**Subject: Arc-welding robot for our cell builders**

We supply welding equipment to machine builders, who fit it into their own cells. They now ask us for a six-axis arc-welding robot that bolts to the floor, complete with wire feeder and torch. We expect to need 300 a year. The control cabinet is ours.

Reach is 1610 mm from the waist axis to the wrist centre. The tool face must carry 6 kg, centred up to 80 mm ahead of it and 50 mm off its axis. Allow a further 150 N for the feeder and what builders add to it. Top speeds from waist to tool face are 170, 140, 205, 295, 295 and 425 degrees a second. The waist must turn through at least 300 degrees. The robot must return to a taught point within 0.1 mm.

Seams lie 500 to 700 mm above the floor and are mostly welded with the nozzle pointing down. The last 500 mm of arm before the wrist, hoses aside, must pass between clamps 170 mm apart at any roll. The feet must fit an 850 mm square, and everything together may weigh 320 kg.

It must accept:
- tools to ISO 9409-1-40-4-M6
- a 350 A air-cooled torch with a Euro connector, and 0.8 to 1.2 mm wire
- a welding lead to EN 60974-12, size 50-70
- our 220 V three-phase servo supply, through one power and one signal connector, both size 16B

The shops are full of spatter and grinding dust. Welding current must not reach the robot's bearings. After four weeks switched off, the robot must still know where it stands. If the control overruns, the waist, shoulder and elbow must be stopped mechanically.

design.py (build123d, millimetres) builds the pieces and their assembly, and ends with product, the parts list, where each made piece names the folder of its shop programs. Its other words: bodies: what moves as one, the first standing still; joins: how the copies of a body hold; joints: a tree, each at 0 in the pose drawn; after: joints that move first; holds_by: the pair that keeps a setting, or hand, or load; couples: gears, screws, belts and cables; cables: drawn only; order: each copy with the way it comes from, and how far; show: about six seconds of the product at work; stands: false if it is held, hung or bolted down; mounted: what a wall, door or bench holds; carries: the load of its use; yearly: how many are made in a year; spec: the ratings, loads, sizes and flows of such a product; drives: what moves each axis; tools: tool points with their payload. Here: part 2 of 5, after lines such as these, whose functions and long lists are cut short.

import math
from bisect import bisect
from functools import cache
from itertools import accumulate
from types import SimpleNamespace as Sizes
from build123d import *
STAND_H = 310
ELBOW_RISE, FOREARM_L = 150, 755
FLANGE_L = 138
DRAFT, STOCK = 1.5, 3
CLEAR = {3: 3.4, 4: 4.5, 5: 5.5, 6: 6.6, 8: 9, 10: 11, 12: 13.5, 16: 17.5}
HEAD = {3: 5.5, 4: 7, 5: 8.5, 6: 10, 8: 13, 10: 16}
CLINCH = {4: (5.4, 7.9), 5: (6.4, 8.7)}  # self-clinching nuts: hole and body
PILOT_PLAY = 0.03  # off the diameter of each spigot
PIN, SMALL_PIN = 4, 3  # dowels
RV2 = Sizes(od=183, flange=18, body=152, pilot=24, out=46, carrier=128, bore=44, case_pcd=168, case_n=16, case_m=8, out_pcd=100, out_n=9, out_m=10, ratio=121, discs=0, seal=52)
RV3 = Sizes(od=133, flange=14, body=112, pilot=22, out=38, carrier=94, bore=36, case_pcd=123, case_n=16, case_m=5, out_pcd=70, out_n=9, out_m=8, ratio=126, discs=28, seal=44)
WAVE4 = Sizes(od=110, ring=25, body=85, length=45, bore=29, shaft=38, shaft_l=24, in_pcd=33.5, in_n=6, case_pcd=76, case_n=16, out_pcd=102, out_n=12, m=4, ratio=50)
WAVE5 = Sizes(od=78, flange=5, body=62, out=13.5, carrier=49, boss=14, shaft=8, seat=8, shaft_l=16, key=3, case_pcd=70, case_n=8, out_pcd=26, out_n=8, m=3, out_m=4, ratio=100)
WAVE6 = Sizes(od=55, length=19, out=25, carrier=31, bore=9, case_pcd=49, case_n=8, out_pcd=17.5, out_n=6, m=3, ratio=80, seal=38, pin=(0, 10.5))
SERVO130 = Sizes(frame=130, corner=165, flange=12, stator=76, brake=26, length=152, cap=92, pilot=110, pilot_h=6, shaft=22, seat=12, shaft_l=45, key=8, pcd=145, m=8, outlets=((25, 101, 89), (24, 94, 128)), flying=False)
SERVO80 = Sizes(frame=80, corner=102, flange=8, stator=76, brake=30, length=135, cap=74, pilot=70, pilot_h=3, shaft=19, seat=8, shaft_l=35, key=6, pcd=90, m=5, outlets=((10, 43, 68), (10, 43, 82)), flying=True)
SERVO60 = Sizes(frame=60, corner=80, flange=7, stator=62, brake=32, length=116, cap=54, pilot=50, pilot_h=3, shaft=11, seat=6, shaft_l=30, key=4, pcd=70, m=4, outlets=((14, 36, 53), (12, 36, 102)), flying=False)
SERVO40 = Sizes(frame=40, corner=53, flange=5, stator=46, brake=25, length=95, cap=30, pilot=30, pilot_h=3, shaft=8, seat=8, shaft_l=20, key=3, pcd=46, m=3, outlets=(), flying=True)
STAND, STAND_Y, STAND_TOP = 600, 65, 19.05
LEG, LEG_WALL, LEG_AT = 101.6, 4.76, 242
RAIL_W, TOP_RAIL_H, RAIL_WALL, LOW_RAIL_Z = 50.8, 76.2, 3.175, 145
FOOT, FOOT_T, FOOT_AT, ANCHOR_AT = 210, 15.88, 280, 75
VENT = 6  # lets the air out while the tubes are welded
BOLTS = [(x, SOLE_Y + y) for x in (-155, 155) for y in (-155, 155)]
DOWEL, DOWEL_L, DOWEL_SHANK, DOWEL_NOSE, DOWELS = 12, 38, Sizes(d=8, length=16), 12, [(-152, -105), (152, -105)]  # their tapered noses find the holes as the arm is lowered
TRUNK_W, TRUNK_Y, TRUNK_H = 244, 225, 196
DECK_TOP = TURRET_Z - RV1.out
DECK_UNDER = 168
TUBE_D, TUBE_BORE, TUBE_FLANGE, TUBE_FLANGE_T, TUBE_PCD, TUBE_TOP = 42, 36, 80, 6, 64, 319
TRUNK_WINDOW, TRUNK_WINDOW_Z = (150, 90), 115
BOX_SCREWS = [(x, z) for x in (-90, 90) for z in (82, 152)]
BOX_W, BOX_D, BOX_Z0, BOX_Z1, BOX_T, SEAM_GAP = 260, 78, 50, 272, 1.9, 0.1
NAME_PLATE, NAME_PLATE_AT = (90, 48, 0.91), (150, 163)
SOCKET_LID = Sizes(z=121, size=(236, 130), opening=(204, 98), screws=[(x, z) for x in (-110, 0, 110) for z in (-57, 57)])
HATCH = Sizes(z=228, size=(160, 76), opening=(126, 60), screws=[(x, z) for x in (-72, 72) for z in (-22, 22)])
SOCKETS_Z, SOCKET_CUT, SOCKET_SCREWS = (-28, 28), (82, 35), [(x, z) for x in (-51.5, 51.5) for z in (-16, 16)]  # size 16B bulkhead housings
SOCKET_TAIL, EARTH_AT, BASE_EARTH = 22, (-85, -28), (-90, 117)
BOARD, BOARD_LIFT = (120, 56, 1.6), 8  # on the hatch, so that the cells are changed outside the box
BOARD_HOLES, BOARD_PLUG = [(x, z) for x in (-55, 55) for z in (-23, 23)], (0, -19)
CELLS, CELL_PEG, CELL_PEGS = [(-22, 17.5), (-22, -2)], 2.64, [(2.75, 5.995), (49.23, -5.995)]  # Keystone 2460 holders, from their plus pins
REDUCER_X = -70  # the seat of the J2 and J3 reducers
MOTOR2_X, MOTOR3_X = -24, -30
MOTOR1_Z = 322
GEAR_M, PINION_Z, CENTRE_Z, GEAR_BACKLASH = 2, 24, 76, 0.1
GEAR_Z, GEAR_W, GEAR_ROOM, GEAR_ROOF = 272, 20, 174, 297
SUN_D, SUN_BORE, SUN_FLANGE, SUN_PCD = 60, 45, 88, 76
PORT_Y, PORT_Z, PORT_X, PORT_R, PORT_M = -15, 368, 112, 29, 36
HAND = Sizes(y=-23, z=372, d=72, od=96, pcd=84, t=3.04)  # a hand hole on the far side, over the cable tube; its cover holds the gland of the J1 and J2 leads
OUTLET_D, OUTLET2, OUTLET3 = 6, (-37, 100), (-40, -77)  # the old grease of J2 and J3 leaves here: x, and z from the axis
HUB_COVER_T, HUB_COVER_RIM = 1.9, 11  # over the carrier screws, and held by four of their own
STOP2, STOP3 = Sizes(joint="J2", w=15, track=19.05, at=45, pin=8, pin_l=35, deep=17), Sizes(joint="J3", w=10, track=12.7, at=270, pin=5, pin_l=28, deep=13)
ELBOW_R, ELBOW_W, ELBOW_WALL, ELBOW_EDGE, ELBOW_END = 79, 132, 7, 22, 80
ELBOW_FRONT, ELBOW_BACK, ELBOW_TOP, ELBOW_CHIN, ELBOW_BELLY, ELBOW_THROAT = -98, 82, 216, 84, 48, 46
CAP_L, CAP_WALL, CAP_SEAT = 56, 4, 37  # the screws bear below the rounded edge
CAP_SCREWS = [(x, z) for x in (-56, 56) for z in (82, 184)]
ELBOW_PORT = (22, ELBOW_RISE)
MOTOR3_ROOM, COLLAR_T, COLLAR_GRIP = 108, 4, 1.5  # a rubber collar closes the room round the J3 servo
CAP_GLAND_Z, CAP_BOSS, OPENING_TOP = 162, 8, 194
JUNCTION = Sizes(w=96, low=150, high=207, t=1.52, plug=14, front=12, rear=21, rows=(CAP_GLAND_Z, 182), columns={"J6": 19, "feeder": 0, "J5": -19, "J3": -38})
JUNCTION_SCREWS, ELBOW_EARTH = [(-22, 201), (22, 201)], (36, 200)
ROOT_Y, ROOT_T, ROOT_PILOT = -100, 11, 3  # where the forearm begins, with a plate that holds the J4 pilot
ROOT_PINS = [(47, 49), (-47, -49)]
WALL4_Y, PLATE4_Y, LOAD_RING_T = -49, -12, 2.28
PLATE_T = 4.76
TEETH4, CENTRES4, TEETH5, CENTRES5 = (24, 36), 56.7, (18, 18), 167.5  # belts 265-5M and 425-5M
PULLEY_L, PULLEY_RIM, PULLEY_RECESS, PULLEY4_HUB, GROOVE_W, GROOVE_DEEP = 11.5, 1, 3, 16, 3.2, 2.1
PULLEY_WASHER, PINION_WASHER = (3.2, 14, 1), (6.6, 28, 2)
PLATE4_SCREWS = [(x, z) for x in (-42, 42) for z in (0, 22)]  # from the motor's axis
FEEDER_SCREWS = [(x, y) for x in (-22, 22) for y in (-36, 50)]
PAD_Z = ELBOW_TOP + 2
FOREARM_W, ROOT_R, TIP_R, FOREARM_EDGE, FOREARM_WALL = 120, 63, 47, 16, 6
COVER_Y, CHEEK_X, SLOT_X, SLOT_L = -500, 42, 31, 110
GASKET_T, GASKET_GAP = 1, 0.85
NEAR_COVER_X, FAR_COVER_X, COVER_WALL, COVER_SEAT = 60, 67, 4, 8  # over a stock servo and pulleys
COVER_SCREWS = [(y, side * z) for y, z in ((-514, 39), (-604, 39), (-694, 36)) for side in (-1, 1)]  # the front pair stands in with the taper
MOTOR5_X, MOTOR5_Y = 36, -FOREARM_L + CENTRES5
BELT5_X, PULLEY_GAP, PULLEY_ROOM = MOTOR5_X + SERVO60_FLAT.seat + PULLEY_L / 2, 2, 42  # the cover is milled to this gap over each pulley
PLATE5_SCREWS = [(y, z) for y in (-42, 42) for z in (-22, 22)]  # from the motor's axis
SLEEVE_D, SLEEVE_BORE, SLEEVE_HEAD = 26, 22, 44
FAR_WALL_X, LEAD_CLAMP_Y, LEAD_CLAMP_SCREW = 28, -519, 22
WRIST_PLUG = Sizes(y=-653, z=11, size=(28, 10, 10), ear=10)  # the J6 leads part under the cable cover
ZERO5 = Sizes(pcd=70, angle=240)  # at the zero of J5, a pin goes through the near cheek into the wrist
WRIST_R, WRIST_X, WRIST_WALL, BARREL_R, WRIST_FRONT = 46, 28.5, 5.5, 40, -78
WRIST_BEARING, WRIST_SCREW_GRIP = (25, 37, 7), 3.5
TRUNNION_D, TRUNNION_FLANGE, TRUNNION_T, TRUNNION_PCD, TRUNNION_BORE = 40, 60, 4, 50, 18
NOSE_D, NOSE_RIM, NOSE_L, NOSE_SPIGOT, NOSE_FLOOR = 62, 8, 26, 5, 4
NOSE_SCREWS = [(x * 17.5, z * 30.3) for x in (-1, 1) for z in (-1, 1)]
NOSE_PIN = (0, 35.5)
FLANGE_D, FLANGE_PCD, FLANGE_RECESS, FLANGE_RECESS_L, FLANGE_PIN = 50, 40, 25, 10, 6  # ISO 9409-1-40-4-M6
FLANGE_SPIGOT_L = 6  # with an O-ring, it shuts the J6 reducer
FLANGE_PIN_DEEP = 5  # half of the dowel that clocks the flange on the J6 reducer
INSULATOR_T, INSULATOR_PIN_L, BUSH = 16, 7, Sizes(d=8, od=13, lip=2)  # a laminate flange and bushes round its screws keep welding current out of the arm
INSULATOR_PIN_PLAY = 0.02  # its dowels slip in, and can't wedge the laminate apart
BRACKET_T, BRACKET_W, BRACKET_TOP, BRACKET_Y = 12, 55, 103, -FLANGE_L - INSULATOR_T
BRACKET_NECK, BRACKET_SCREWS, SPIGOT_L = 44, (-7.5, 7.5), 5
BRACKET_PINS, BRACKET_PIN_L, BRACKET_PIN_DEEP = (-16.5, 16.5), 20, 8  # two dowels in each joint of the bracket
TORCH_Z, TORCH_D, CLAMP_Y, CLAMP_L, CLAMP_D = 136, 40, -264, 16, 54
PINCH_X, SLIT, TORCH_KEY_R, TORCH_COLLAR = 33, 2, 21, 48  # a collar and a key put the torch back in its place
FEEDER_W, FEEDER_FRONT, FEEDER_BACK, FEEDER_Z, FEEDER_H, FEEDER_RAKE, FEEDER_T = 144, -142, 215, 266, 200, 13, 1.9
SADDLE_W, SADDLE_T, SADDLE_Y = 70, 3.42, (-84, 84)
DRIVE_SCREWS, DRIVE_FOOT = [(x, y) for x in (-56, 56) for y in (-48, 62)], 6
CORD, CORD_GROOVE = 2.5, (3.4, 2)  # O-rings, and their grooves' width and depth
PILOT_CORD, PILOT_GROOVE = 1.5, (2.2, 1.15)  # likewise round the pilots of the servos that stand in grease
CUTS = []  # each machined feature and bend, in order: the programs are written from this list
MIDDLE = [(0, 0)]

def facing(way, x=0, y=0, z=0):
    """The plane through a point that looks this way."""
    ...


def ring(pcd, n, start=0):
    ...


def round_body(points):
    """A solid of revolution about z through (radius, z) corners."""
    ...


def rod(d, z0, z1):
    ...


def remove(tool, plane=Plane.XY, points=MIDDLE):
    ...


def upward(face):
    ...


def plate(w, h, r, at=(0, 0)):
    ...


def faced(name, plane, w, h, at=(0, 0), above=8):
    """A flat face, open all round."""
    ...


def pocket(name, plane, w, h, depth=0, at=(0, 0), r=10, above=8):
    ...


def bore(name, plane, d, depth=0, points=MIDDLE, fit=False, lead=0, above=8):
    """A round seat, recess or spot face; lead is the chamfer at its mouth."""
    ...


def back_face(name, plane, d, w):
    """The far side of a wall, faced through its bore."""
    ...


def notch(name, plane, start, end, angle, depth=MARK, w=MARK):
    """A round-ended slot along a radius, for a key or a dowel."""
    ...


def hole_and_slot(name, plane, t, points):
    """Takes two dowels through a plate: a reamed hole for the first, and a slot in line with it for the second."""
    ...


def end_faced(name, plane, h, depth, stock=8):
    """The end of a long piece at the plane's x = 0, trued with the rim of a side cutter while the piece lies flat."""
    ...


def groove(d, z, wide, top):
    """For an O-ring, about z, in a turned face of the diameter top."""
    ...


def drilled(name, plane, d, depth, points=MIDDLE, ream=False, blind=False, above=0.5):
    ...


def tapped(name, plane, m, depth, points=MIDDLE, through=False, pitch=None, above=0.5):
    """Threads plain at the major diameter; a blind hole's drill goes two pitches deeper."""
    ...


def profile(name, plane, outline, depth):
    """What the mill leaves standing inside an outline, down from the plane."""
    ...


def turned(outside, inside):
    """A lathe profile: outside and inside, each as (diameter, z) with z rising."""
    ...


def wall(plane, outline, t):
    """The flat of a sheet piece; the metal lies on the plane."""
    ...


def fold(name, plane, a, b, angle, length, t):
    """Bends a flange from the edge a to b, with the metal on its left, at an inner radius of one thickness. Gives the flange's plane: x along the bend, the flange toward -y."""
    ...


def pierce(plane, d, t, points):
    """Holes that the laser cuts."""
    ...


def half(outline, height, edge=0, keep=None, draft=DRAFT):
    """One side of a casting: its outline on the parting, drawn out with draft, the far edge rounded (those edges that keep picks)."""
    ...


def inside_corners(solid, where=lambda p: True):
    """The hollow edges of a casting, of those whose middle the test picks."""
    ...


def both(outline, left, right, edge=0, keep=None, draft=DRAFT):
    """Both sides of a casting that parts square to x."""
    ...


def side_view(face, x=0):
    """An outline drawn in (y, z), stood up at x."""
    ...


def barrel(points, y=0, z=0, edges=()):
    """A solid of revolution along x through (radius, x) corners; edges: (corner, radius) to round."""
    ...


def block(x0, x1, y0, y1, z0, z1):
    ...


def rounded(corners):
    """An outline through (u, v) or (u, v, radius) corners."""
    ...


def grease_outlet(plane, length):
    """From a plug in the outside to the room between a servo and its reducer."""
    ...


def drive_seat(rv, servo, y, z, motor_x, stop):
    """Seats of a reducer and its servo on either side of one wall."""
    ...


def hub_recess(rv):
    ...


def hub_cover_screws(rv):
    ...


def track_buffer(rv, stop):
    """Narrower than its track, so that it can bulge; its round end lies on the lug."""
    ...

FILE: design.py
def make_j3_buffer():
    return track_buffer(RV3, STOP3)


def hub_cover(rv):
    with BuildPart() as cover:
        wall(Plane.XY, Face(Wire.make_circle(hub_recess(rv) / 2 + HUB_COVER_RIM)), HUB_COVER_T)
        pierce(Plane.XY, CLEAR[4], HUB_COVER_T, hub_cover_screws(rv))
    return cover.part


def make_j2_hub_cover():
    return hub_cover(RV2)


def make_j3_hub_cover():
    return hub_cover(RV3)


# ================================================================ Elbow
CASE4_SCREWS, OUTPUT4_SCREWS, INPUT4_SCREWS = ring(WAVE4.case_pcd, WAVE4.case_n, 180 / WAVE4.case_n), ring(WAVE4.out_pcd, WAVE4.out_n, 180 / WAVE4.out_n), ring(WAVE4.in_pcd, WAVE4.in_n)
JUNCTION_PLUGS = [(x, z) for name, x in JUNCTION.columns.items() for z in JUNCTION.rows[:1 if name == "feeder" else 2]]


def elbow_outline(inset, front, back):
    """From the side: the J3 barrel runs by a hollow throat into the head that holds J4."""
    r, throat, chin, belly = ELBOW_R - inset, ELBOW_THROAT + inset, ELBOW_CHIN + inset, ELBOW_BELLY + inset
    centre = Vector(-math.sqrt((r + throat) ** 2 - (chin - throat) ** 2), chin - throat)
    meet, top = centre * (r / (r + throat)), ELBOW_TOP - inset
    rear_r = 12 + inset
    rear = Vector(math.sqrt((r + rear_r) ** 2 - (belly - rear_r) ** 2), belly - rear_r)
    leave = rear * (r / (r + rear_r))
    with BuildSketch() as outline:
        with BuildLine():
            Polyline((rear.X, belly), (back, belly), (back, top), (front, top), (front, chin), (centre.X, chin))
            RadiusArc((centre.X, chin), meet, throat)
            ThreePointArc(meet, (0, -r), leave)
            RadiusArc(leave, (rear.X, belly), rear_r)
        make_face()
    return side_view(outline.face())


def between(y0, y1):
    """All that lies between two cast faces that are machined, with their stock and draft."""
    return both(side_view(rounded([(y0 - STOCK - 2, -200), (y1 + STOCK + 2, -200), (y1 + STOCK + 2, 300), (y0 - STOCK - 2, 300)])), 90, 90)


@cache
def elbow_skin():
    w = ELBOW_W / 2
    with BuildPart() as skin:
        add(both(elbow_outline(0, -150, 120), w, w, ELBOW_EDGE, lambda p: -140 < p.Y < 110))
        add(between(ELBOW_FRONT, ELBOW_BACK), mode=Mode.INTERSECT)
        x0 = REDUCER_X - STOCK
        add(barrel([(0, x0), (ELBOW_R - 4, x0), (ELBOW_R - 3, -30), (ELBOW_R - 6, 30), (ELBOW_R - 8, ELBOW_END), (0, ELBOW_END)], edges=[(4, 13)]))
        add(barrel([(0, x0), (PORT_R + 3, x0), (PORT_R + 9, -w + 1), (0, -w + 1)], *ELBOW_PORT))
        fillet(inside_corners(skin.solid(), lambda p: p.X > 0 or p.Z > ELBOW_R + 20), 4)
        add(both(side_view(rounded([(-80, ELBOW_TOP - 6), (68, ELBOW_TOP - 6), (68, PAD_Z + STOCK, 3), (-80, PAD_Z + STOCK, 3)])), 36, 36))  # feeder pad
    return skin.solid()


@cache
def elbow_room():
    w, seat = ELBOW_W / 2 - ELBOW_WALL, REDUCER_X + RV3.pilot - STOCK
    motor4 = ELBOW_RISE - CENTRES4
    with BuildPart() as room:
        add(both(elbow_outline(ELBOW_WALL, -150, 120), w, w, ELBOW_EDGE - ELBOW_WALL, lambda p: -140 < p.Y < 110))
        add(block(-90, 90, -90, ELBOW_BACK - 14, -90, ELBOW_TOP - 10) - block(-90, 90, -100, WALL4_Y + 2, 56, 300), mode=Mode.INTERSECT)
        add(barrel([(0, -80), (75, -80), (73.5, -56), (57, MOTOR3_X + STOCK), (0, MOTOR3_X + STOCK)]), mode=Mode.SUBTRACT)  # wall between reducer and motor
        add(Solid.make_cylinder(8, 40, facing("-Z", OUTLET3[0], 0, -45)), mode=Mode.SUBTRACT)  # round the grease passage
        add([block(x0, x0 + 30, -60, PLATE4_Y + STOCK, motor4 - 10, motor4 + 32) for x0 in (-67, 37)], mode=Mode.SUBTRACT)  # ribs of the J4 motor plate
        reducer, pilot, end = RV3.body / 2 - STOCK, SERVO80.pilot / 2 - STOCK, MOTOR3_ROOM / 2
        add(barrel([(0, REDUCER_X - 5), (reducer, REDUCER_X - 5), (reducer, seat), (pilot, seat), (pilot, 0), (end, 0), (end, ELBOW_END + 2), (0, ELBOW_END + 2)]))
        add(barrel([(0, REDUCER_X - 5), (14, REDUCER_X - 5), (14, -40), (0, -40)], *ELBOW_PORT))
        nose = -ELBOW_FRONT + 8
        add(round_body([(0, 30), (29, 30), (29, 66), (WAVE4.od / 2 - 1, 66), (WAVE4.od / 2 - 1, nose), (0, nose)]).moved(facing("-Y", z=ELBOW_RISE).location))
        add(Solid.extrude(elbow_opening().moved(facing("+Y", y=ELBOW_BACK - 20).location), (0, 28, 0)))
    return room.solid()


def elbow_opening(top=OPENING_TOP):
    return plate(100, top - ELBOW_BELLY - 12, 13, (0, (top + ELBOW_BELLY + 12) / 2))


def make_elbow():
    with BuildPart() as elbow:
        add(elbow_skin())
        add(elbow_room(), mode=Mode.SUBTRACT)
        bore("reducer face", facing("-X", REDUCER_X), 2 * ELBOW_R, above=5)
        drive_seat(RV3, SERVO80, 0, 0, MOTOR3_X, STOP3)
        grease_outlet(facing("-Z", OUTLET3[0], 0, OUTLET3[1]), -OUTLET3[1] - SERVO80.pilot / 2)
        port = facing("-X", REDUCER_X, *ELBOW_PORT)
        bore("gland seat", port, 2 * PORT_R + 20, above=5)
        tapped("gland thread", port, PORT_M, 13, through=True)
        front = facing("-Y", 0, ELBOW_FRONT, ELBOW_RISE)
        faced("J4 face", front, ELBOW_W + 6, ELBOW_W + 10)
        notch("J4 zero mark", front, ROOT_R + 9, ROOT_R + 27, 45)
        bore("J4 reducer room", front, WAVE4.od + 4, 35, lead=0.5)
        floor = front.offset(-35)
        bore("J4 reducer pilot", floor, WAVE4.body, WAVE4.length + ROOT_Y - ROOT_PILOT - floor.origin.Y, fit=True, lead=0.5)
        bore("J4 input passage", floor, 64, 18)
        back_face("J4 screw seat", facing("-Y", 0, WALL4_Y, ELBOW_RISE), WAVE4.case_pcd + 10, 5)
        drilled("J4 reducer screws", floor.offset(-5), CLEAR[WAVE4.m], 12, CASE4_SCREWS)
        back = facing("+Y", y=ELBOW_BACK)
        faced("cap face", back, ELBOW_W + 6, ELBOW_TOP - ELBOW_BELLY + 8, (0, (ELBOW_TOP + ELBOW_BELLY) / 2))
        tapped("cap screws", back, 4, 9, CAP_SCREWS)
        tapped("junction screws", back, 4, 9, JUNCTION_SCREWS)
        tapped("earth screw", back, 4, 9, [ELBOW_EARTH])
        ribs = facing("+Y", 0, PLATE4_Y, ELBOW_RISE - CENTRES4)
        pocket("motor plate seat", ribs, 100, 56, at=(0, 11), above=5)
        tapped("motor plate screws", ribs, 4, 10, PLATE4_SCREWS)
        pad = facing("+Z", z=PAD_Z)
        faced("feeder pad", pad, 80, 160, (0, -6), 5)
        tapped("feeder screws", pad, 6, 14, FEEDER_SCREWS, through=True)
    return elbow.part


def make_load_ring():
    """Spreads the pull of the J4 case screws over the casting."""
    with BuildPart() as load_ring:
        wall(Plane.XY, Face(Wire.make_circle(WAVE4.case_pcd / 2 + 4.75)), LOAD_RING_T)
        pierce(Plane.XY, WAVE4.case_pcd - 11, LOAD_RING_T, MIDDLE)
        pierce(Plane.XY, CLEAR[WAVE4.m], LOAD_RING_T, CASE4_SCREWS)
    return load_ring.part


def make_harness_junction():
    j, w = JUNCTION, JUNCTION.w / 2
    with BuildPart() as junction:
        wall(Plane.XY, rounded([(-w, j.low, 3), (w, j.low, 3), (w, j.high, 10), (-w, j.high, 10)]), j.t)
        remove(Solid.extrude(plate(j.plug + 0.2, j.plug + 0.2, 0.3), (0, 0, j.t)), points=JUNCTION_PLUGS)
        pierce(Plane.XY, CLEAR[4], j.t, [*JUNCTION_SCREWS, ELBOW_EARTH])
    return junction.part


def cap_outline(inset=0):
    return plate(ELBOW_W - 2 * inset, ELBOW_TOP - ELBOW_BELLY - 2 - 2 * inset, ELBOW_EDGE - inset, (0, (ELBOW_TOP + ELBOW_BELLY) / 2))


@cache
def cap_skin():
    return half(cap_outline().moved(Pos(0, 0, -2)), CAP_L + 2, 20, draft=2)


@cache
def cap_room():
    room = half(cap_outline(CAP_WALL).moved(Pos(0, 0, -2)), CAP_L + 2 - CAP_WALL, 20 - CAP_WALL, draft=2)
    webs = [half(plate(30, 12, 5.9, (x + math.copysign(9, x), z)).moved(Pos(0, 0, -3)), CAP_L + 3, draft=-1.5) for x, z in CAP_SCREWS]
    boss = round_body([(0, CAP_L - CAP_BOSS), (12, CAP_L - CAP_BOSS), (16, CAP_L), (0, CAP_L)]).moved(Pos(0, CAP_GLAND_Z))
    return room.cut(*webs, boss).solid()


def cover_screws(points, seat, height, size):
    """The joint face of a cast cover, and its sunk screws."""
    faced("joint face", facing("-Z"), *size, above=4)
    drilled("screw holes", facing("-Z"), CLEAR[4], seat + 1, [(x, -y) for x, y in points])
    bore("screw seats", facing("+Z", z=seat), 8, points=points, above=height - seat + 1)


def make_elbow_cap():
    with BuildPart() as cap:
        add(cap_skin())
        add(cap_room(), mode=Mode.SUBTRACT)
        cover_screws(CAP_SCREWS, CAP_SEAT, CAP_L, (ELBOW_W + 6, ELBOW_TOP - ELBOW_BELLY + 6, (0, -(ELBOW_TOP + ELBOW_BELLY) / 2)))
        tapped("gland thread", facing("+Z", 0, CAP_GLAND_Z, CAP_L), 16, CAP_BOSS + 1, through=True, pitch=1.5)
    return cap.part


# ================================================================ Forearm
def forearm_outline(start, inset=0):
    """From the side, from y = start: it tapers to a round end about J5."""
    span = FOREARM_L + ROOT_Y
    taper = math.atan2(ROOT_R, span) - math.asin(TIP_R / math.hypot(ROOT_R, span))
    r = TIP_R - inset
    y, z = -FOREARM_L - r * math.sin(taper), r * math.cos(taper)
    high = z + (start - y) * math.tan(taper)
    with BuildSketch() as outline:
        with BuildLine():
            Polyline((y, -z), (start, -high), (start, high), (y, z))
            ThreePointArc((y, z), (-FOREARM_L - r, 0), (y, -z))
        make_face()
    return outline.face()


@cache
def forearm_skin():
    w, root = FOREARM_W / 2, ROOT_Y - ROOT_T + STOCK + 1.5
    with BuildPart() as skin:
        add(both(side_view(forearm_outline(root)), w, w, FOREARM_EDGE, lambda p: p.Y < root - 10))
        for side in (-1, 1):  # the covers take the place of the sides
            add(half(side_view(rounded([(-900, -100), (COVER_Y - 3, -100), (COVER_Y - 3, 100), (-900, 100)]), side * (CHEEK_X + 2.5)), side * 30, draft=-2), mode=Mode.SUBTRACT)
    return skin.solid()


def forearm_windows():
    """Under the belt cover for the J5 motor, under the cable cover for the leads."""
    return plate(72, 64, 10, (MOTOR5_Y + 2, 0)), plate(120, 64, 10, (MOTOR5_Y + 16, 0))


@cache
def forearm_room():
    w, wall_y = FOREARM_W / 2 - FOREARM_WALL, -FOREARM_L + SLOT_L + 7
    with BuildPart() as room:
        add(both(side_view(forearm_outline(ROOT_Y - ROOT_T - 17, FOREARM_WALL)), w, w, FOREARM_EDGE - FOREARM_WALL))
        add(block(-70, 70, COVER_Y + 6, 0, -70, 70) + block(-SLOT_X, FAR_WALL_X, wall_y, 0, -70, 70), mode=Mode.INTERSECT)
        add(rod(SLEEVE_HEAD - 6, -6, 30).moved(facing("-Y", y=ROOT_Y - ROOT_T).location))
        add([Solid.extrude(side_view(window), (side * (CHEEK_X + 4), 0, 0)) for side, window in zip((1, -1), forearm_windows())])
    return room.solid()


@cache
def fork_room():
    """The slot between the cheeks, and the holes through them."""
    with BuildPart() as room:
        add(Solid.extrude(plate(2 * SLOT_X, 220, 8, (0, -FOREARM_L + SLOT_L - 110)).moved(Pos(0, 0, -60)), (0, 0, 120)))
        near, far, x = TRUNNION_D / 2 - STOCK, WAVE5.body / 2 - STOCK, CHEEK_X + 4
        add(barrel([(0, -x), (near, -x), (near, 0), (far, 0), (far, x), (0, x)], -FOREARM_L))
    return room.solid()


def make_forearm():
    with BuildPart() as forearm:
        add(forearm_skin())
        add([forearm_room(), fork_room()], mode=Mode.SUBTRACT)
        for way, side, d, pcd, n in (("+X", 1, WAVE5.body, WAVE5.case_pcd, WAVE5.case_n), ("-X", -1, TRUNNION_D, TRUNNION_PCD, 4)):
            cheek = facing(way, side * CHEEK_X)
            pocket("cover face", cheek, 320, 140, at=(side * (COVER_Y - 160), 0), above=20)
            tapped("cover screws", cheek, 4, 8, [(side * y, z) for y, z in COVER_SCREWS])
            end_faced("root face", Plane((side * FOREARM_W / 2, ROOT_Y - ROOT_T, 0), (0, 1, 0), (side, 0, 0)), 2 * ROOT_R + 6, FOREARM_W / 2 + 2)
            axis = facing(way, side * CHEEK_X, -FOREARM_L)
            bore("J5 seat", axis, d, CHEEK_X - SLOT_X + 1, fit=True, lead=0.5)
            tapped("J5 screws", axis, 3, CHEEK_X - SLOT_X + 1, ring(pcd, n, 180 / n), through=True)
        tapped("lead clamp screw", facing("+X", CHEEK_X, LEAD_CLAMP_Y, LEAD_CLAMP_SCREW), 4, CHEEK_X - FAR_WALL_X + 1, through=True)
        ledge = facing("+X", MOTOR5_X, MOTOR5_Y)
        pocket("motor plate seat", ledge, 110, 68, r=7)
        tapped("motor plate screws", ledge, 4, 9, PLATE5_SCREWS, through=True)
        near = facing("-X", -CHEEK_X, -FOREARM_L)
        drilled("J5 zero hole", near, PIN, CHEEK_X - SLOT_X + 1, ring(ZERO5.pcd, 1, ZERO5.angle), ream=True)
        tapped("plug screws", facing("-X", -CHEEK_X, WRIST_PLUG.y), 3, 7, [(0, side * (WRIST_PLUG.z + WRIST_PLUG.ear)) for side in (-1, 1)])
        root = facing("+Y", y=ROOT_Y - ROOT_T)
        tapped("J4 screws", root, WAVE4.m, 13, OUTPUT4_SCREWS)
        drilled("root dowels", root, PIN, ROOT_T - 1, ROOT_PINS, ream=True)
    return forearm.part


def make_root_plate():
    """Lies between the forearm and the J4 reducer, whose screws pass through it."""
    with BuildPart() as root:
        face = facing("+Z", z=ROOT_T)
        profile("outline", face, plate(FOREARM_W, 2 * ROOT_R - 2, FOREARM_EDGE), ROOT_T)
        bore("J4 pilot", face, WAVE4.od, ROOT_PILOT, fit=True, lead=0.5)
        floor = face.offset(-ROOT_PILOT)
        bore("sleeve seat", floor, SLEEVE_HEAD, ROOT_T - ROOT_PILOT + 0.5, fit=True, lead=0.5)
        drilled("J4 screws", floor, CLEAR[WAVE4.m], ROOT_T - ROOT_PILOT + 1, OUTPUT4_SCREWS)
        hole_and_slot("dowel", face, ROOT_T, ROOT_PINS)
        notch("J4 zero mark", face, ROOT_R + 9, ROOT_R + 22, 135)
    return root.part


def cover_outline(inset=0):
    """A side cover's rim: x along the forearm, as on the forearm's far side."""
    return forearm_outline(COVER_Y - 1 - inset, 1 + inset)


@cache
def cover_skin(out):
    return half(upward(cover_outline()).moved(Pos(0, 0, -2)), out - CHEEK_X - GASKET_GAP + 2, FOREARM_EDGE - 1, lambda p: p.X < COVER_Y - 10, 2)


PULLEYS5, PULLEY_CEILING = [(-FOREARM_L, 0), (MOTOR5_Y, 0)], BELT5_X + PULLEY_L / 2 + PULLEY_GAP - CHEEK_X - GASKET_GAP


@cache
def cover_room(out):
    deep = out - CHEEK_X - GASKET_GAP + 2 - COVER_WALL
    room = half(upward(cover_outline(COVER_WALL)).moved(Pos(0, 0, -2)), deep, FOREARM_EDGE - 1 - COVER_WALL, lambda p: p.X < COVER_Y - 15, 2)
    webs = [half(plate(12, 30, 5.9, (y, z + math.copysign(9, z))).moved(Pos(0, 0, -3)), deep + 3, draft=-2) for y, z in COVER_SCREWS]
    pads = [rod(PULLEY_ROOM - 2, PULLEY_CEILING - 2, deep).moved(Pos(*p)) for p in PULLEYS5 if out == FAR_COVER_X]
    return room.cut(*webs, *pads).solid()


def side_cover(out):
    with BuildPart() as cover:
        add(cover_skin(out))
        add(cover_room(out), mode=Mode.SUBTRACT)
        cover_screws(COVER_SCREWS, COVER_SEAT, out - CHEEK_X, (310, 116, (COVER_Y - 152, 0)))
    return cover.part


def make_belt_cover():
    with BuildPart() as cover:
        add(side_cover(FAR_COVER_X))
        bore("pulley rooms", facing("-Z", z=PULLEY_CEILING), PULLEY_ROOM, points=PULLEYS5, above=3)
    return cover.part


def make_cable_cover():
    return side_cover(NEAR_COVER_X)


# ================================================================ Wrist
def wrist_outline(r, neck, end):
    """From the side: the hub about J5, and the neck that runs to the J6 barrel."""
    slant = math.radians(14)
    y, z = -r * math.sin(slant), r * math.cos(slant)
    knee = y - (z - neck) / math.tan(slant)
    with BuildSketch() as outline:
        with BuildLine():
            FilletPolyline((y, z), (knee, neck), (end, neck), radius=30)
            Line((end, neck), (end, -neck))
            FilletPolyline((end, -neck), (knee, -neck), (y, -z), radius=30)
            ThreePointArc((y, -z), (r, 0), (y, z))
        make_face()
    return side_view(outline.face())


@cache
def wrist_skin():
    x, front = WRIST_X + 2, -WRIST_FRONT + 3
    with BuildPart() as skin:
        add(both(wrist_outline(WRIST_R, 37, -74), WRIST_X - 1, WRIST_X - 1, 9, lambda p: p.Y > -72))
        add(barrel([(0, -x), (27, -x), (29, 0), (27, x), (0, x)]))
        add(round_body([(0, 55), (26, 55), (BARREL_R, 73), (BARREL_R, front), (0, front + 1.5)]).moved(facing("-Y").location))
    return skin.solid()


@cache
def wrist_room():
    x = WRIST_X - WRIST_WALL - 1.3
    with BuildPart() as room:
        add(Solid.extrude(wrist_outline(WRIST_R - WRIST_WALL, 30, -58).moved(Pos(-x, 0, 0)), (2 * x, 0, 0)))
        fillet(room.edges().filter_by(lambda e: abs(abs(e.center().X) - x) < 0.01 and e.center().Y > -57), 4)
        add(Solid.extrude(plate(2 * x - 0.6, 46, 5).moved(facing("-Y", y=-40).location), (0, WRIST_FRONT + 33, 0)))
        add(barrel([(0, -WRIST_X - 4), (14.5, -WRIST_X - 4), (14.5, 0), (0, 0)]))
        remove(rod(PIN + 8, x - 4.5, WRIST_X), facing("-X"), ring(ZERO5.pcd, 1, ZERO5.angle))  # behind the zero hole
    return room.solid()


def make_wrist():
    with BuildPart() as wrist:
        add(wrist_skin())
        add(wrist_room(), mode=Mode.SUBTRACT)
        far, near = facing("+X", WRIST_X), facing("-X", -WRIST_X)
        bore("reducer face", far, 60, above=4)
        drilled("reducer pilot", far, WAVE5.boss, 9, ream=True)
        drilled("reducer screws", far, CLEAR[WAVE5.out_m], 9, ring(WAVE5.out_pcd, WAVE5.out_n))
        bore("bearing face", near, 60, above=4)
        bore("bearing seat", near, WRIST_BEARING[1], WRIST_BEARING[2] - 1.5, fit=True, lead=0.5)
        bore("driver passage", near, WRIST_BEARING[1] - 3, 9)
        drilled("J5 zero hole", near, PIN, 7, ring(ZERO5.pcd, 1, ZERO5.angle), ream=True, blind=True)
        bore("screw seats", facing("-X", WRIST_X - WRIST_SCREW_GRIP), HEAD[WAVE5.out_m] + 0.5, points=ring(WAVE5.out_pcd, WAVE5.out_n), above=5)
        front = facing("-Y", y=WRIST_FRONT)
        faced("nose face", front, 2 * BARREL_R + 4, 2 * BARREL_R + 4, above=6)
        bore("nose pilot", front, NOSE_D, NOSE_SPIGOT + 1, fit=True, lead=0.5)
        tapped("nose screws", front, 4, 9, NOSE_SCREWS)
        drilled("nose dowel", front, SMALL_PIN, 5, [NOSE_PIN], ream=True, blind=True)
    return wrist.part


# ================================================================ Stand
LEG_L = STAND_H - STAND_TOP - FOOT_T
RAIL_L = 2 * LEG_AT - LEG


def box_tube(w, h, t, length):
    with BuildPart() as tube:
        with BuildSketch():
            RectangleRounded(w, h, 2 * t)
            RectangleRounded(w - 2 * t, h - 2 * t, t, mode=Mode.SUBTRACT)
        extrude(amount=length)
        drilled("vent", facing("-Y", 0, -h / 2, length / 2), VENT, t + 1)
    return tube.part


def make_leg():
    return box_tube(LEG, LEG, LEG_WALL, LEG_L)


def make_top_rail():
    return box_tube(RAIL_W, TOP_RAIL_H, RAIL_WALL, RAIL_L)


def make_low_rail():
    return box_tube(RAIL_W, RAIL_W, RAIL_WALL, RAIL_L)


def make_foot():
    with BuildPart() as foot:
        wall(Plane.XY, plate(FOOT, FOOT, 8), FOOT_T)
        pierce(Plane.XY, 18, FOOT_T, [(ANCHOR_AT, ANCHOR_AT)])  # M16 floor anchor
    return foot.part


def make_stand_top():
    with BuildPart() as top:
        wall(Plane.XY, plate(STAND, STAND, 10), STAND_TOP)
        face = facing("+Z", 0, -STAND_Y, STAND_TOP)
        tapped("base bolts", face, 16, STAND_TOP + 1, BOLTS, through=True)
        drilled("base dowels", face, DOWEL_SHANK.d, STAND_TOP + 1, DOWELS, ream=True)
    return top.part


# ================================================================ Connector box
def square(x0, x1, y0, y1):
    return rounded([(x0, y0), (x1, y0), (x1, y1), (x0, y1)])


def on_wall(plane, points):
    """Places in the piece, as seen on one of its walls."""
    return [tuple(plane.to_local_coords(Vector(p)))[:2] for p in points]


BOX_Y = TRUNK_Y + GASKET_GAP


def make_box_plate():
    """Front and sides; it is welded all round into the connector box."""
    t, w, z0, z1 = BOX_T, BOX_W / 2 - 2 * BOX_T, BOX_Z0 + BOX_T + SEAM_GAP, BOX_Z1 - BOX_T - SEAM_GAP
    flat, deep = facing("+Y", y=BOX_Y), BOX_D - 3 * t - SEAM_GAP
    with BuildPart() as box_plate:
        wall(flat, square(-w, w, z0, z1), t)
        remove(Solid.extrude(plate(*TRUNK_WINDOW, 16, (0, TRUNK_WINDOW_Z)), (0, 0, t)), flat)
        pierce(flat, CLEAR[6], t, [*BOX_SCREWS, BASE_EARTH])
        for a, b in (((w, z0), (w, z1)), ((-w, z1), (-w, z0))):
            side = fold("side", flat, a, b, 90, deep - 2 * t, t)
            extrude(side * rounded([(0, 2 * t - deep), (0, -deep, t), (z1 - z0, -deep, t), (z1 - z0, 2 * t - deep)]), t, dir=side.z_dir)  # its corners fit the bends of the box
    return box_plate.part


def make_connector_box():
    """Back, top and bottom."""
    t, w, z0, z1 = BOX_T, BOX_W / 2, BOX_Z0 + 2 * BOX_T, BOX_Z1 - 2 * BOX_T
    flat, deep = facing("-Y", y=BOX_Y + BOX_D), BOX_D - 2 * t
    with BuildPart() as box:
        wall(flat, square(-w, w, z0, z1), t)
        for lid in (SOCKET_LID, HATCH):
            remove(Solid.extrude(plate(*lid.opening, 4, (0, lid.z)), (0, 0, t)), flat)
            pierce(flat, CLINCH[4][0], t, [(x, z + lid.z) for x, z in lid.screws])
        fold("bottom", flat, (-w, z0), (w, z0), 90, deep, t)
        fold("top", flat, (w, z1), (-w, z1), 90, deep, t)
    return box.part


def make_socket_plate():
    with BuildPart() as lid:
        wall(Plane.XY, plate(*SOCKET_LID.size, 5), BOX_T)
        pierce(Plane.XY, CLEAR[4], BOX_T, SOCKET_LID.screws)
        remove(Solid.extrude(plate(*SOCKET_CUT, 2), (0, 0, BOX_T)), points=[(0, z) for z in SOCKETS_Z])
        pierce(Plane.XY, CLINCH[4][0], BOX_T, [(x, z + at) for at in SOCKETS_Z for x, z in SOCKET_SCREWS])
        pierce(Plane.XY, CLEAR[6], BOX_T, [EARTH_AT])
    return lid.part


def make_battery_hatch():
    with BuildPart() as lid:
        wall(Plane.XY, plate(*HATCH.size, 5), BOX_T)
        pierce(Plane.XY, CLEAR[4], BOX_T, HATCH.screws)
        pierce(Plane.XY, 4.2, BOX_T, BOARD_HOLES)
    return lid.part


def make_name_plate():
    with BuildPart() as name_plate:
        wall(Plane.XY, plate(*NAME_PLATE[:2], 3), NAME_PLATE[2])
    return name_plate.part


def make_battery_board():
    with BuildPart() as board:
        extrude(plate(*BOARD[:2], 2), BOARD[2])
        pierce(Plane.XY, 3.2, BOARD[2], BOARD_HOLES)
        pierce(Plane.XY, CELL_PEG, BOARD[2], [(x + u, y + v) for x, y in CELLS for u, v in CELL_PEGS])
    return board.part


# ================================================================ Waist drive
TUBE_SEAT_L, TUBE_GROOVE_Z = DECK_TOP - DECK_UNDER, 9
PINION_HUB, PINION_W, PINION_L = 36, GEAR_W + 2, MOTOR1_Z - SERVO130.seat - GEAR_Z + 1
PINION_RECESS = PINION_L - SERVO130.shaft_l + SERVO130.seat - 1
GEAR_WEB = 12
TUBE_RING = TUBE_D + 4 - 2 * CORD_GROOVE[1]


def make_cable_tube():
    seat, top = TUBE_D + 4 - PILOT_PLAY, TUBE_TOP - DECK_UNDER
    with BuildPart() as tube:
        turned([(TUBE_FLANGE - 1, -TUBE_FLANGE_T), (TUBE_FLANGE, 0.5 - TUBE_FLANGE_T), (TUBE_FLANGE, 0), (seat, 0), (seat, TUBE_SEAT_L - 1), (TUBE_D, TUBE_SEAT_L + 2), (TUBE_D, top - 2), (TUBE_D - 1.5, top)],
               [(TUBE_BORE + 4, -TUBE_FLANGE_T), (TUBE_BORE, 2 - TUBE_FLANGE_T), (TUBE_BORE, top - 1), (TUBE_BORE + 2, top)])
        groove(TUBE_RING, TUBE_GROOVE_Z, CORD_GROOVE[0], seat)
        drilled("flange screws", facing("-Z", z=-TUBE_FLANGE_T), CLEAR[5], TUBE_FLANGE_T + 0.5, ring(TUBE_PCD, 4, 45))
    return tube.part


def tooth_gaps(teeth, z0, z1):
    """Cuts the gaps of a 20 degree involute gear, with a tooth on +x."""
    pitch_r, angle = GEAR_M * teeth / 2, math.radians(20)
    base_r, root_r, tip_r = pitch_r * math.cos(angle), pitch_r - 1.25 * GEAR_M, pitch_r + GEAR_M + 0.3
    involute = lambda r: math.tan(a := math.acos(min(base_r / r, 1))) - a
    half_gap = lambda r: (math.pi * GEAR_M / 2 + GEAR_BACKLASH) / (2 * pitch_r) - involute(pitch_r) + involute(r)
    start = root_r + 0.3 * GEAR_M
    flank = [(r * math.cos(half_gap(r)), r * math.sin(half_gap(r))) for r in (start + (tip_r - start) * k / 4 for k in range(5))]
    foot = (root_r, max(flank[0][1] - 0.3 * GEAR_M, 0.2))
    with BuildSketch() as gap:
        with BuildLine():
            for s in (1, -1):
                Spline([(x, s * y) for x, y in flank])
                RadiusArc((foot[0], s * foot[1]), (flank[0][0], s * flank[0][1]), s * 0.4 * GEAR_M)
            Line(foot, (foot[0], -foot[1]))
            Line(flank[-1], (flank[-1][0], -flank[-1][1]))
        make_face()
    cutter = Solid.extrude(gap.face().moved(Pos(0, 0, z0)), (0, 0, z1 - z0))
    add([cutter.moved(Rot(0, 0, 360 * (k + 0.5) / teeth)) for k in range(teeth)], mode=Mode.SUBTRACT)


def make_centre_gear():
    tip, recess = GEAR_M * (CENTRE_Z + 2), SUN_FLANGE + 2
    with BuildPart() as gear:
        turned([(tip, 0), (tip, GEAR_W)], [(SUN_D + 1, 0), (SUN_D, 0.5), (SUN_D, GEAR_WEB), (recess, GEAR_WEB), (recess, GEAR_W)])
        drilled("sun screws", facing("+Z", z=GEAR_WEB), CLEAR[5], GEAR_WEB + 1, ring(SUN_PCD, 6))
        tooth_gaps(CENTRE_Z, -1, GEAR_W + 1)
    return gear.part


def key_top(servo):
    return servo.shaft / 2 + 0.38 * servo.key


def make_pinion():
    """Keyed, and drawn against the shaft's shoulder by a screw in its end."""
    tip, d, recess = GEAR_M * (PINION_Z + 2), SERVO130.shaft, PINION_WASHER[1] + 3
    with BuildPart() as pinion:
        turned([(tip, 0), (tip, PINION_W), (PINION_HUB + 2, PINION_W), (PINION_HUB, PINION_W + 1), (PINION_HUB, PINION_L - 0.5), (PINION_HUB - 1, PINION_L)],
               [(recess, 0), (recess, PINION_RECESS - 1), (recess - 2, PINION_RECESS), (d, PINION_RECESS), (d, PINION_L - 0.3), (d + 0.6, PINION_L)])
        remove(block(0, key_top(SERVO130) + 0.3, -SERVO130.key / 2, SERVO130.key / 2, -1, PINION_L + 1))
        tooth_gaps(PINION_Z, -1, PINION_W + 0.01)
    return pinion.part

# ================================================================ Belt drives
def motor_plate(outline, slots, along):
    """Carries a 60 mm servo; its slots set the belt's tension."""
    with BuildPart() as carrier:
        wall(Plane.XY, outline, PLATE_T)
        pierce(Plane.XY, SERVO60.pilot + 0.3, PLATE_T, MIDDLE)
        with BuildSketch() as holes:
            with Locations(slots):
                SlotCenterToCenter(3, CLEAR[4], rotation=along)
        extrude(holes.sketch, PLATE_T, mode=Mode.SUBTRACT)
        tapped("motor screws", facing("+Z", z=PLATE_T), SERVO60.m, PLATE_T + 1, ring(SERVO60.pcd, 4, 45), through=True)
    return carrier.part


def make_j4_motor_plate():
    return motor_plate(rounded([(-31, -30, 5), (31, -30, 5), (31, -8, 3), (49, -8, 4), (49, 30, 4), (-49, 30, 4), (-49, -8, 4), (-31, -8, 3)]), PLATE4_SCREWS, 90)


def make_j5_motor_plate():
    return motor_plate(plate(102, 64, 7), PLATE5_SCREWS, 0)


def make_cable_sleeve():
    """Keeps the wrist's leads off the J4 input shaft; pressed into the root plate, where the reducer shuts its head in."""
    head, length = SLEEVE_HEAD + 0.09, 87
    with BuildPart() as sleeve:
        turned([(head - 1, 0), (head, 1), (head, 8), (SLEEVE_D, 8), (SLEEVE_D, length - 0.5), (SLEEVE_D - 1, length)], [(SLEEVE_BORE + 6, 0), (SLEEVE_BORE, 3), (SLEEVE_BORE, length - 1), (SLEEVE_BORE + 2, length)])
    return sleeve.part


def gasket(outline, opening, points, m=4):
    with BuildPart() as seal:
        with BuildSketch() as flat:
            add(outline)
            add(opening, mode=Mode.SUBTRACT)
            with Locations(points):
                Circle(CLEAR[m] / 2, mode=Mode.SUBTRACT)
        wall(Plane.XY, flat.face(), GASKET_T)
    return seal.part


def make_cover_gasket():
    tabs = [plate(12, 30, 5.9, (y, z + math.copysign(9, z))) for y, z in COVER_SCREWS]
    return gasket(upward(cover_outline()), upward(cover_outline(COVER_WALL)).cut(*tabs), COVER_SCREWS)


def make_motor_collar():
    """Keeps fingers and grinding dust from the J4 belt."""
    with BuildPart() as ring_of_rubber:
        wall(Plane.XY, Face(Wire.make_circle(MOTOR3_ROOM / 2 + COLLAR_GRIP)), COLLAR_T)
        pierce(Plane.XY, SERVO80.cap - COLLAR_GRIP, COLLAR_T, MIDDLE)
    return ring_of_rubber.part


def make_cap_gasket():
    return gasket(cap_outline(0.5), elbow_opening(ELBOW_TOP - 6), CAP_SCREWS)


def make_box_gasket():
    w, h = TRUNK_WINDOW
    return gasket(plate(w + 52, h + 24, 10, (0, TRUNK_WINDOW_Z)), plate(w, h, 16, (0, TRUNK_WINDOW_Z)), [*BOX_SCREWS, BASE_EARTH], 6)


def make_socket_plate_gasket():
    return gasket(plate(*SOCKET_LID.size, 5), plate(*SOCKET_LID.opening, 4), SOCKET_LID.screws)


def make_hatch_gasket():
    return gasket(plate(*HATCH.size, 5), plate(*HATCH.opening, 4), HATCH.screws)


def make_hand_hole_gasket():
    return gasket(Face(Wire.make_circle(HAND.od / 2)), Face(Wire.make_circle(HAND.d / 2)), ring(HAND.pcd, 4, 45))


# ================================================================ Wrist parts
FLANGE_T = FLANGE_L + WRIST_FRONT - NOSE_FLOOR - WAVE6.out
FLANGE_RING = round(WAVE6.bore - 2 * PILOT_GROOVE[1], 1)


def make_trunnion():
    seat, journal, cheek = TRUNNION_D - PILOT_PLAY, WRIST_BEARING[0] + 0.01, SLOT_X - CHEEK_X
    end = cheek - 1 - WRIST_BEARING[2]
    with BuildPart() as trunnion:
        turned([(journal - 1, end), (journal, end + 0.5), (journal, cheek - 1), (28, cheek - 1), (28, cheek), (seat - 1, cheek), (seat, cheek + 0.5), (seat, 0), (TRUNNION_FLANGE, 0), (TRUNNION_FLANGE, TRUNNION_T - 0.5), (TRUNNION_FLANGE - 1, TRUNNION_T)],
               [(TRUNNION_BORE + 1, end), (TRUNNION_BORE, end + 0.5), (TRUNNION_BORE, TRUNNION_T - 5), (TRUNNION_BORE + 10, TRUNNION_T)])
        drilled("flange screws", facing("+Z", z=TRUNNION_T), CLEAR[3], TRUNNION_T + 0.5, ring(TRUNNION_PCD, 4, 45))
    return trunnion.part


def make_wrist_nose():
    spigot, rim, floor = NOSE_D - PILOT_PLAY, 2 * BARREL_R, NOSE_SPIGOT + NOSE_FLOOR
    seal, step = SERVO40.pilot + 2 * PILOT_GROOVE[0], PILOT_GROOVE[1] - NOSE_SPIGOT
    with BuildPart() as nose:
        turned([(spigot - 1, -NOSE_SPIGOT), (spigot, 0.5 - NOSE_SPIGOT), (spigot, 0), (rim - 1, 0), (rim, 0.5), (rim, NOSE_RIM - 1), (rim - 2, NOSE_RIM), (NOSE_D, NOSE_RIM), (NOSE_D, NOSE_L - 1), (NOSE_D - 2, NOSE_L)],
               [(seal, -NOSE_SPIGOT), (seal, step), (SERVO40.pilot + 0.6, step), (SERVO40.pilot, step + 0.3), (SERVO40.pilot, NOSE_FLOOR), (WAVE6.od, NOSE_FLOOR), (WAVE6.od, NOSE_L - 0.5), (WAVE6.od + 1, NOSE_L)])
        rear = facing("-Z", z=-NOSE_SPIGOT)
        tapped("motor screws", rear, SERVO40.m, floor + 0.5, ring(SERVO40.pcd, 4, 45), through=True)
        tapped("reducer screws", rear, WAVE6.m, floor + 0.5, ring(WAVE6.case_pcd, WAVE6.case_n, 22.5), through=True)
        drilled("rim screws", facing("-Z"), CLEAR[4], NOSE_RIM + 0.5, NOSE_SCREWS)
        drilled("rim dowel", facing("-Z"), SMALL_PIN, NOSE_RIM + 0.5, [(NOSE_PIN[0], -NOSE_PIN[1])], ream=True)
        notch("J6 zero mark", facing("+Z", z=NOSE_L), WAVE6.od / 2 - 3, NOSE_D / 2 + 4, 270)
    return nose.part


def make_tool_flange():
    """Its face is ISO 9409-1-40-4-M6."""
    spigot, floor, rim = WAVE6.bore - PILOT_PLAY, FLANGE_T - FLANGE_RECESS_L, FLANGE_T - 12
    with BuildPart() as flange:
        turned([(spigot - 0.6, -FLANGE_SPIGOT_L), (spigot, 0.3 - FLANGE_SPIGOT_L), (spigot, 0), (WAVE6.carrier, 0), (WAVE6.carrier, rim), (FLANGE_D - 1, rim), (FLANGE_D, rim + 0.5), (FLANGE_D, FLANGE_T - 0.5), (FLANGE_D - 1, FLANGE_T)],
               [(0, -FLANGE_SPIGOT_L), (0, floor), (FLANGE_RECESS, floor), (FLANGE_RECESS, FLANGE_T - 0.5), (FLANGE_RECESS + 1, FLANGE_T)])
        groove(FLANGE_RING, -FLANGE_SPIGOT_L / 2, PILOT_GROOVE[0], spigot)
        face = facing("+Z", z=FLANGE_T)
        drilled("reducer screws", facing("+Z", z=floor), CLEAR[WAVE6.m], floor + 1, ring(WAVE6.out_pcd, WAVE6.out_n))
        drilled("reducer dowel", facing("-Z"), SMALL_PIN, FLANGE_PIN_DEEP, [(WAVE6.pin[0], -WAVE6.pin[1])], ream=True, blind=True)
        tapped("tool screws", face, 6, FLANGE_T - rim + 1, ring(FLANGE_PCD, 4, 45), through=True)
        drilled("tool dowel", face, FLANGE_PIN, FLANGE_T - rim + 1, [(0, FLANGE_PCD / 2)], ream=True)
        notch("J6 zero mark", face, FLANGE_D / 2 - 2, FLANGE_D / 2 + 4, 270, FLANGE_T - rim + 0.5)
    return flange.part


# ================================================================ Torch bracket
BRACKET_ARM_L = -CLAMP_Y + CLAMP_L / 2 + BRACKET_Y - BRACKET_T + 2
CLAMP_FOOT = TORCH_Z - BRACKET_TOP


def make_insulating_flange():
    """The robot's dowel and the bracket's end in blind holes on opposite sides."""
    with BuildPart() as insulator:
        face, back = facing("+Z", z=INSULATOR_T), facing("-Z")
        profile("outline", face, Face(Wire.make_circle(BRACKET_W / 2)), INSULATOR_T)
        profile("spigot", facing("-Z", z=-SPIGOT_L), Face(Wire.make_circle((FLANGE_RECESS - PILOT_PLAY) / 2)), SPIGOT_L)
        bore("bracket seat", face, FLANGE_RECESS, SPIGOT_L + 1, fit=True, lead=0.5)
        drilled("screw holes", face, CLEAR[6], INSULATOR_T + 1, ring(FLANGE_PCD, 4, 45))
        for name, side in (("bracket dowel", face), ("flange dowel", back)):
            drilled(name, side, FLANGE_PIN + INSULATOR_PIN_PLAY, INSULATOR_PIN_L + 1, [(0, -FLANGE_PCD / 2)], ream=True, blind=True)
    return insulator.part


def make_bracket_plate():
    w, neck = BRACKET_W / 2, BRACKET_NECK / 2
    with BuildSketch() as outline:
        with BuildLine():
            FilletPolyline((w, 0), (w, 18), (neck, 40), (neck, BRACKET_TOP), (-neck, BRACKET_TOP), (-neck, 40), (-w, 18), (-w, 0), radius=3)
            ThreePointArc((-w, 0), (0, -w), (w, 0))
        make_face()
    with BuildPart() as bracket:
        face = facing("+Z", z=BRACKET_T)
        profile("outline", face, outline.face(), BRACKET_T)
        profile("spigot", facing("-Z", z=-SPIGOT_L), Face(Wire.make_circle((FLANGE_RECESS - PILOT_PLAY) / 2)), SPIGOT_L)
        drilled("screw bushes", face, BUSH.d + 0.1, BRACKET_T + 1, ring(FLANGE_PCD, 4, 45))
        drilled("flange dowel", face, FLANGE_PIN, BRACKET_T + 1, [(0, -FLANGE_PCD / 2)], ream=True)
        drilled("arm screws", face, CLEAR[6], BRACKET_T + 1, [(x, BRACKET_TOP - BRACKET_T / 2) for x in BRACKET_SCREWS])
        hole_and_slot("arm dowel", face, BRACKET_T, [(x, BRACKET_TOP - BRACKET_T / 2) for x in BRACKET_PINS])
    return bracket.part


def make_bracket_arm():
    w = BRACKET_NECK / 2
    with BuildPart() as arm:
        top, end, clamp_y = facing("+Z"), facing("+Y", z=-BRACKET_T / 2), CLAMP_Y - BRACKET_Y + BRACKET_T
        profile("outline", top, rounded([(-w, 0), (-w, -BRACKET_ARM_L, 4), (w, -BRACKET_ARM_L, 4), (w, 0)]), BRACKET_T)
        drilled("clamp screws", top, CLEAR[5], BRACKET_T + 1, [(x, clamp_y) for x in BRACKET_SCREWS])
        hole_and_slot("clamp dowel", top, BRACKET_T, [(x, clamp_y) for x in BRACKET_PINS])
        tapped("plate screws", end, 6, 15, [(x, 0) for x in BRACKET_SCREWS])
        drilled("plate dowels", end, PIN, BRACKET_PIN_DEEP, [(x, 0) for x in BRACKET_PINS], ream=True, blind=True)
    return arm.part


def make_torch_clamp():
    r, ear = CLAMP_D / 2, PINCH_X + 7
    with BuildSketch() as outline:
        Circle(r)
        add([square(-BRACKET_NECK / 2, BRACKET_NECK / 2, -CLAMP_FOOT, 0), rounded([(0, -10), (ear, -10, 2), (ear, 10, 2), (0, 10)])])
        fillet(outline.vertices().filter_by(lambda v: abs(math.hypot(v.X, v.Y) - r) < 0.01 and abs(v.Y) > 5), 5)
    with BuildPart() as clamp:
        face = facing("+Z", z=CLAMP_L / 2)
        profile("outline", face, outline.face(), CLAMP_L)
        bore("torch seat", face, TORCH_D, CLAMP_L + 0.5, fit=True, lead=0.5)
        notch("keyway", face, TORCH_KEY_R, TORCH_D / 2 - 4, 270)
        foot = facing("-Y", y=-CLAMP_FOOT)
        tapped("foot screws", foot, 5, 10, [(x, 0) for x in BRACKET_SCREWS])
        drilled("foot dowels", foot, PIN, BRACKET_PIN_DEEP, [(x, 0) for x in BRACKET_PINS], ream=True, blind=True)
        drilled("pinch screw", facing("+Y", PINCH_X, 10), CLEAR[5], 10)
        tapped("pinch thread", facing("+Y", PINCH_X, 0), 5, 11, through=True)
        CUTS.append(Sizes(kind="slit", name="slit", plane=facing("+Y", y=SLIT / 2), w=SLIT, root=TORCH_D / 2 - 1, edge=ear, length=CLAMP_L))
        remove(block(0, ear + 1, -SLIT / 2, SLIT / 2, -CLAMP_L, CLAMP_L))
    return clamp.part


# ================================================================ Wire feeder, in the elbow's frame
def make_feeder_saddle():
    t, w, (y0, y1) = SADDLE_T, SADDLE_W / 2, SADDLE_Y
    flat = facing("+Z", z=PAD_Z)
    with BuildPart() as saddle:
        wall(flat, square(-w, w, y0, y1), t)
        pierce(flat, CLEAR[6], t, FEEDER_SCREWS)
        for a, b in (((w, y0), (w, y1)), ((-w, y1), (-w, y0))):
            rise = FEEDER_Z - PAD_Z - 4 * t
            leg = fold("leg", flat, a, b, 90, rise, t)
            fold("shelf", leg, (0, -rise), (y1 - y0, -rise), -90, 22, t)
        pierce(facing("+Z", z=FEEDER_Z - t), CLINCH[5][0], t, DRIVE_SCREWS)
    return saddle.part
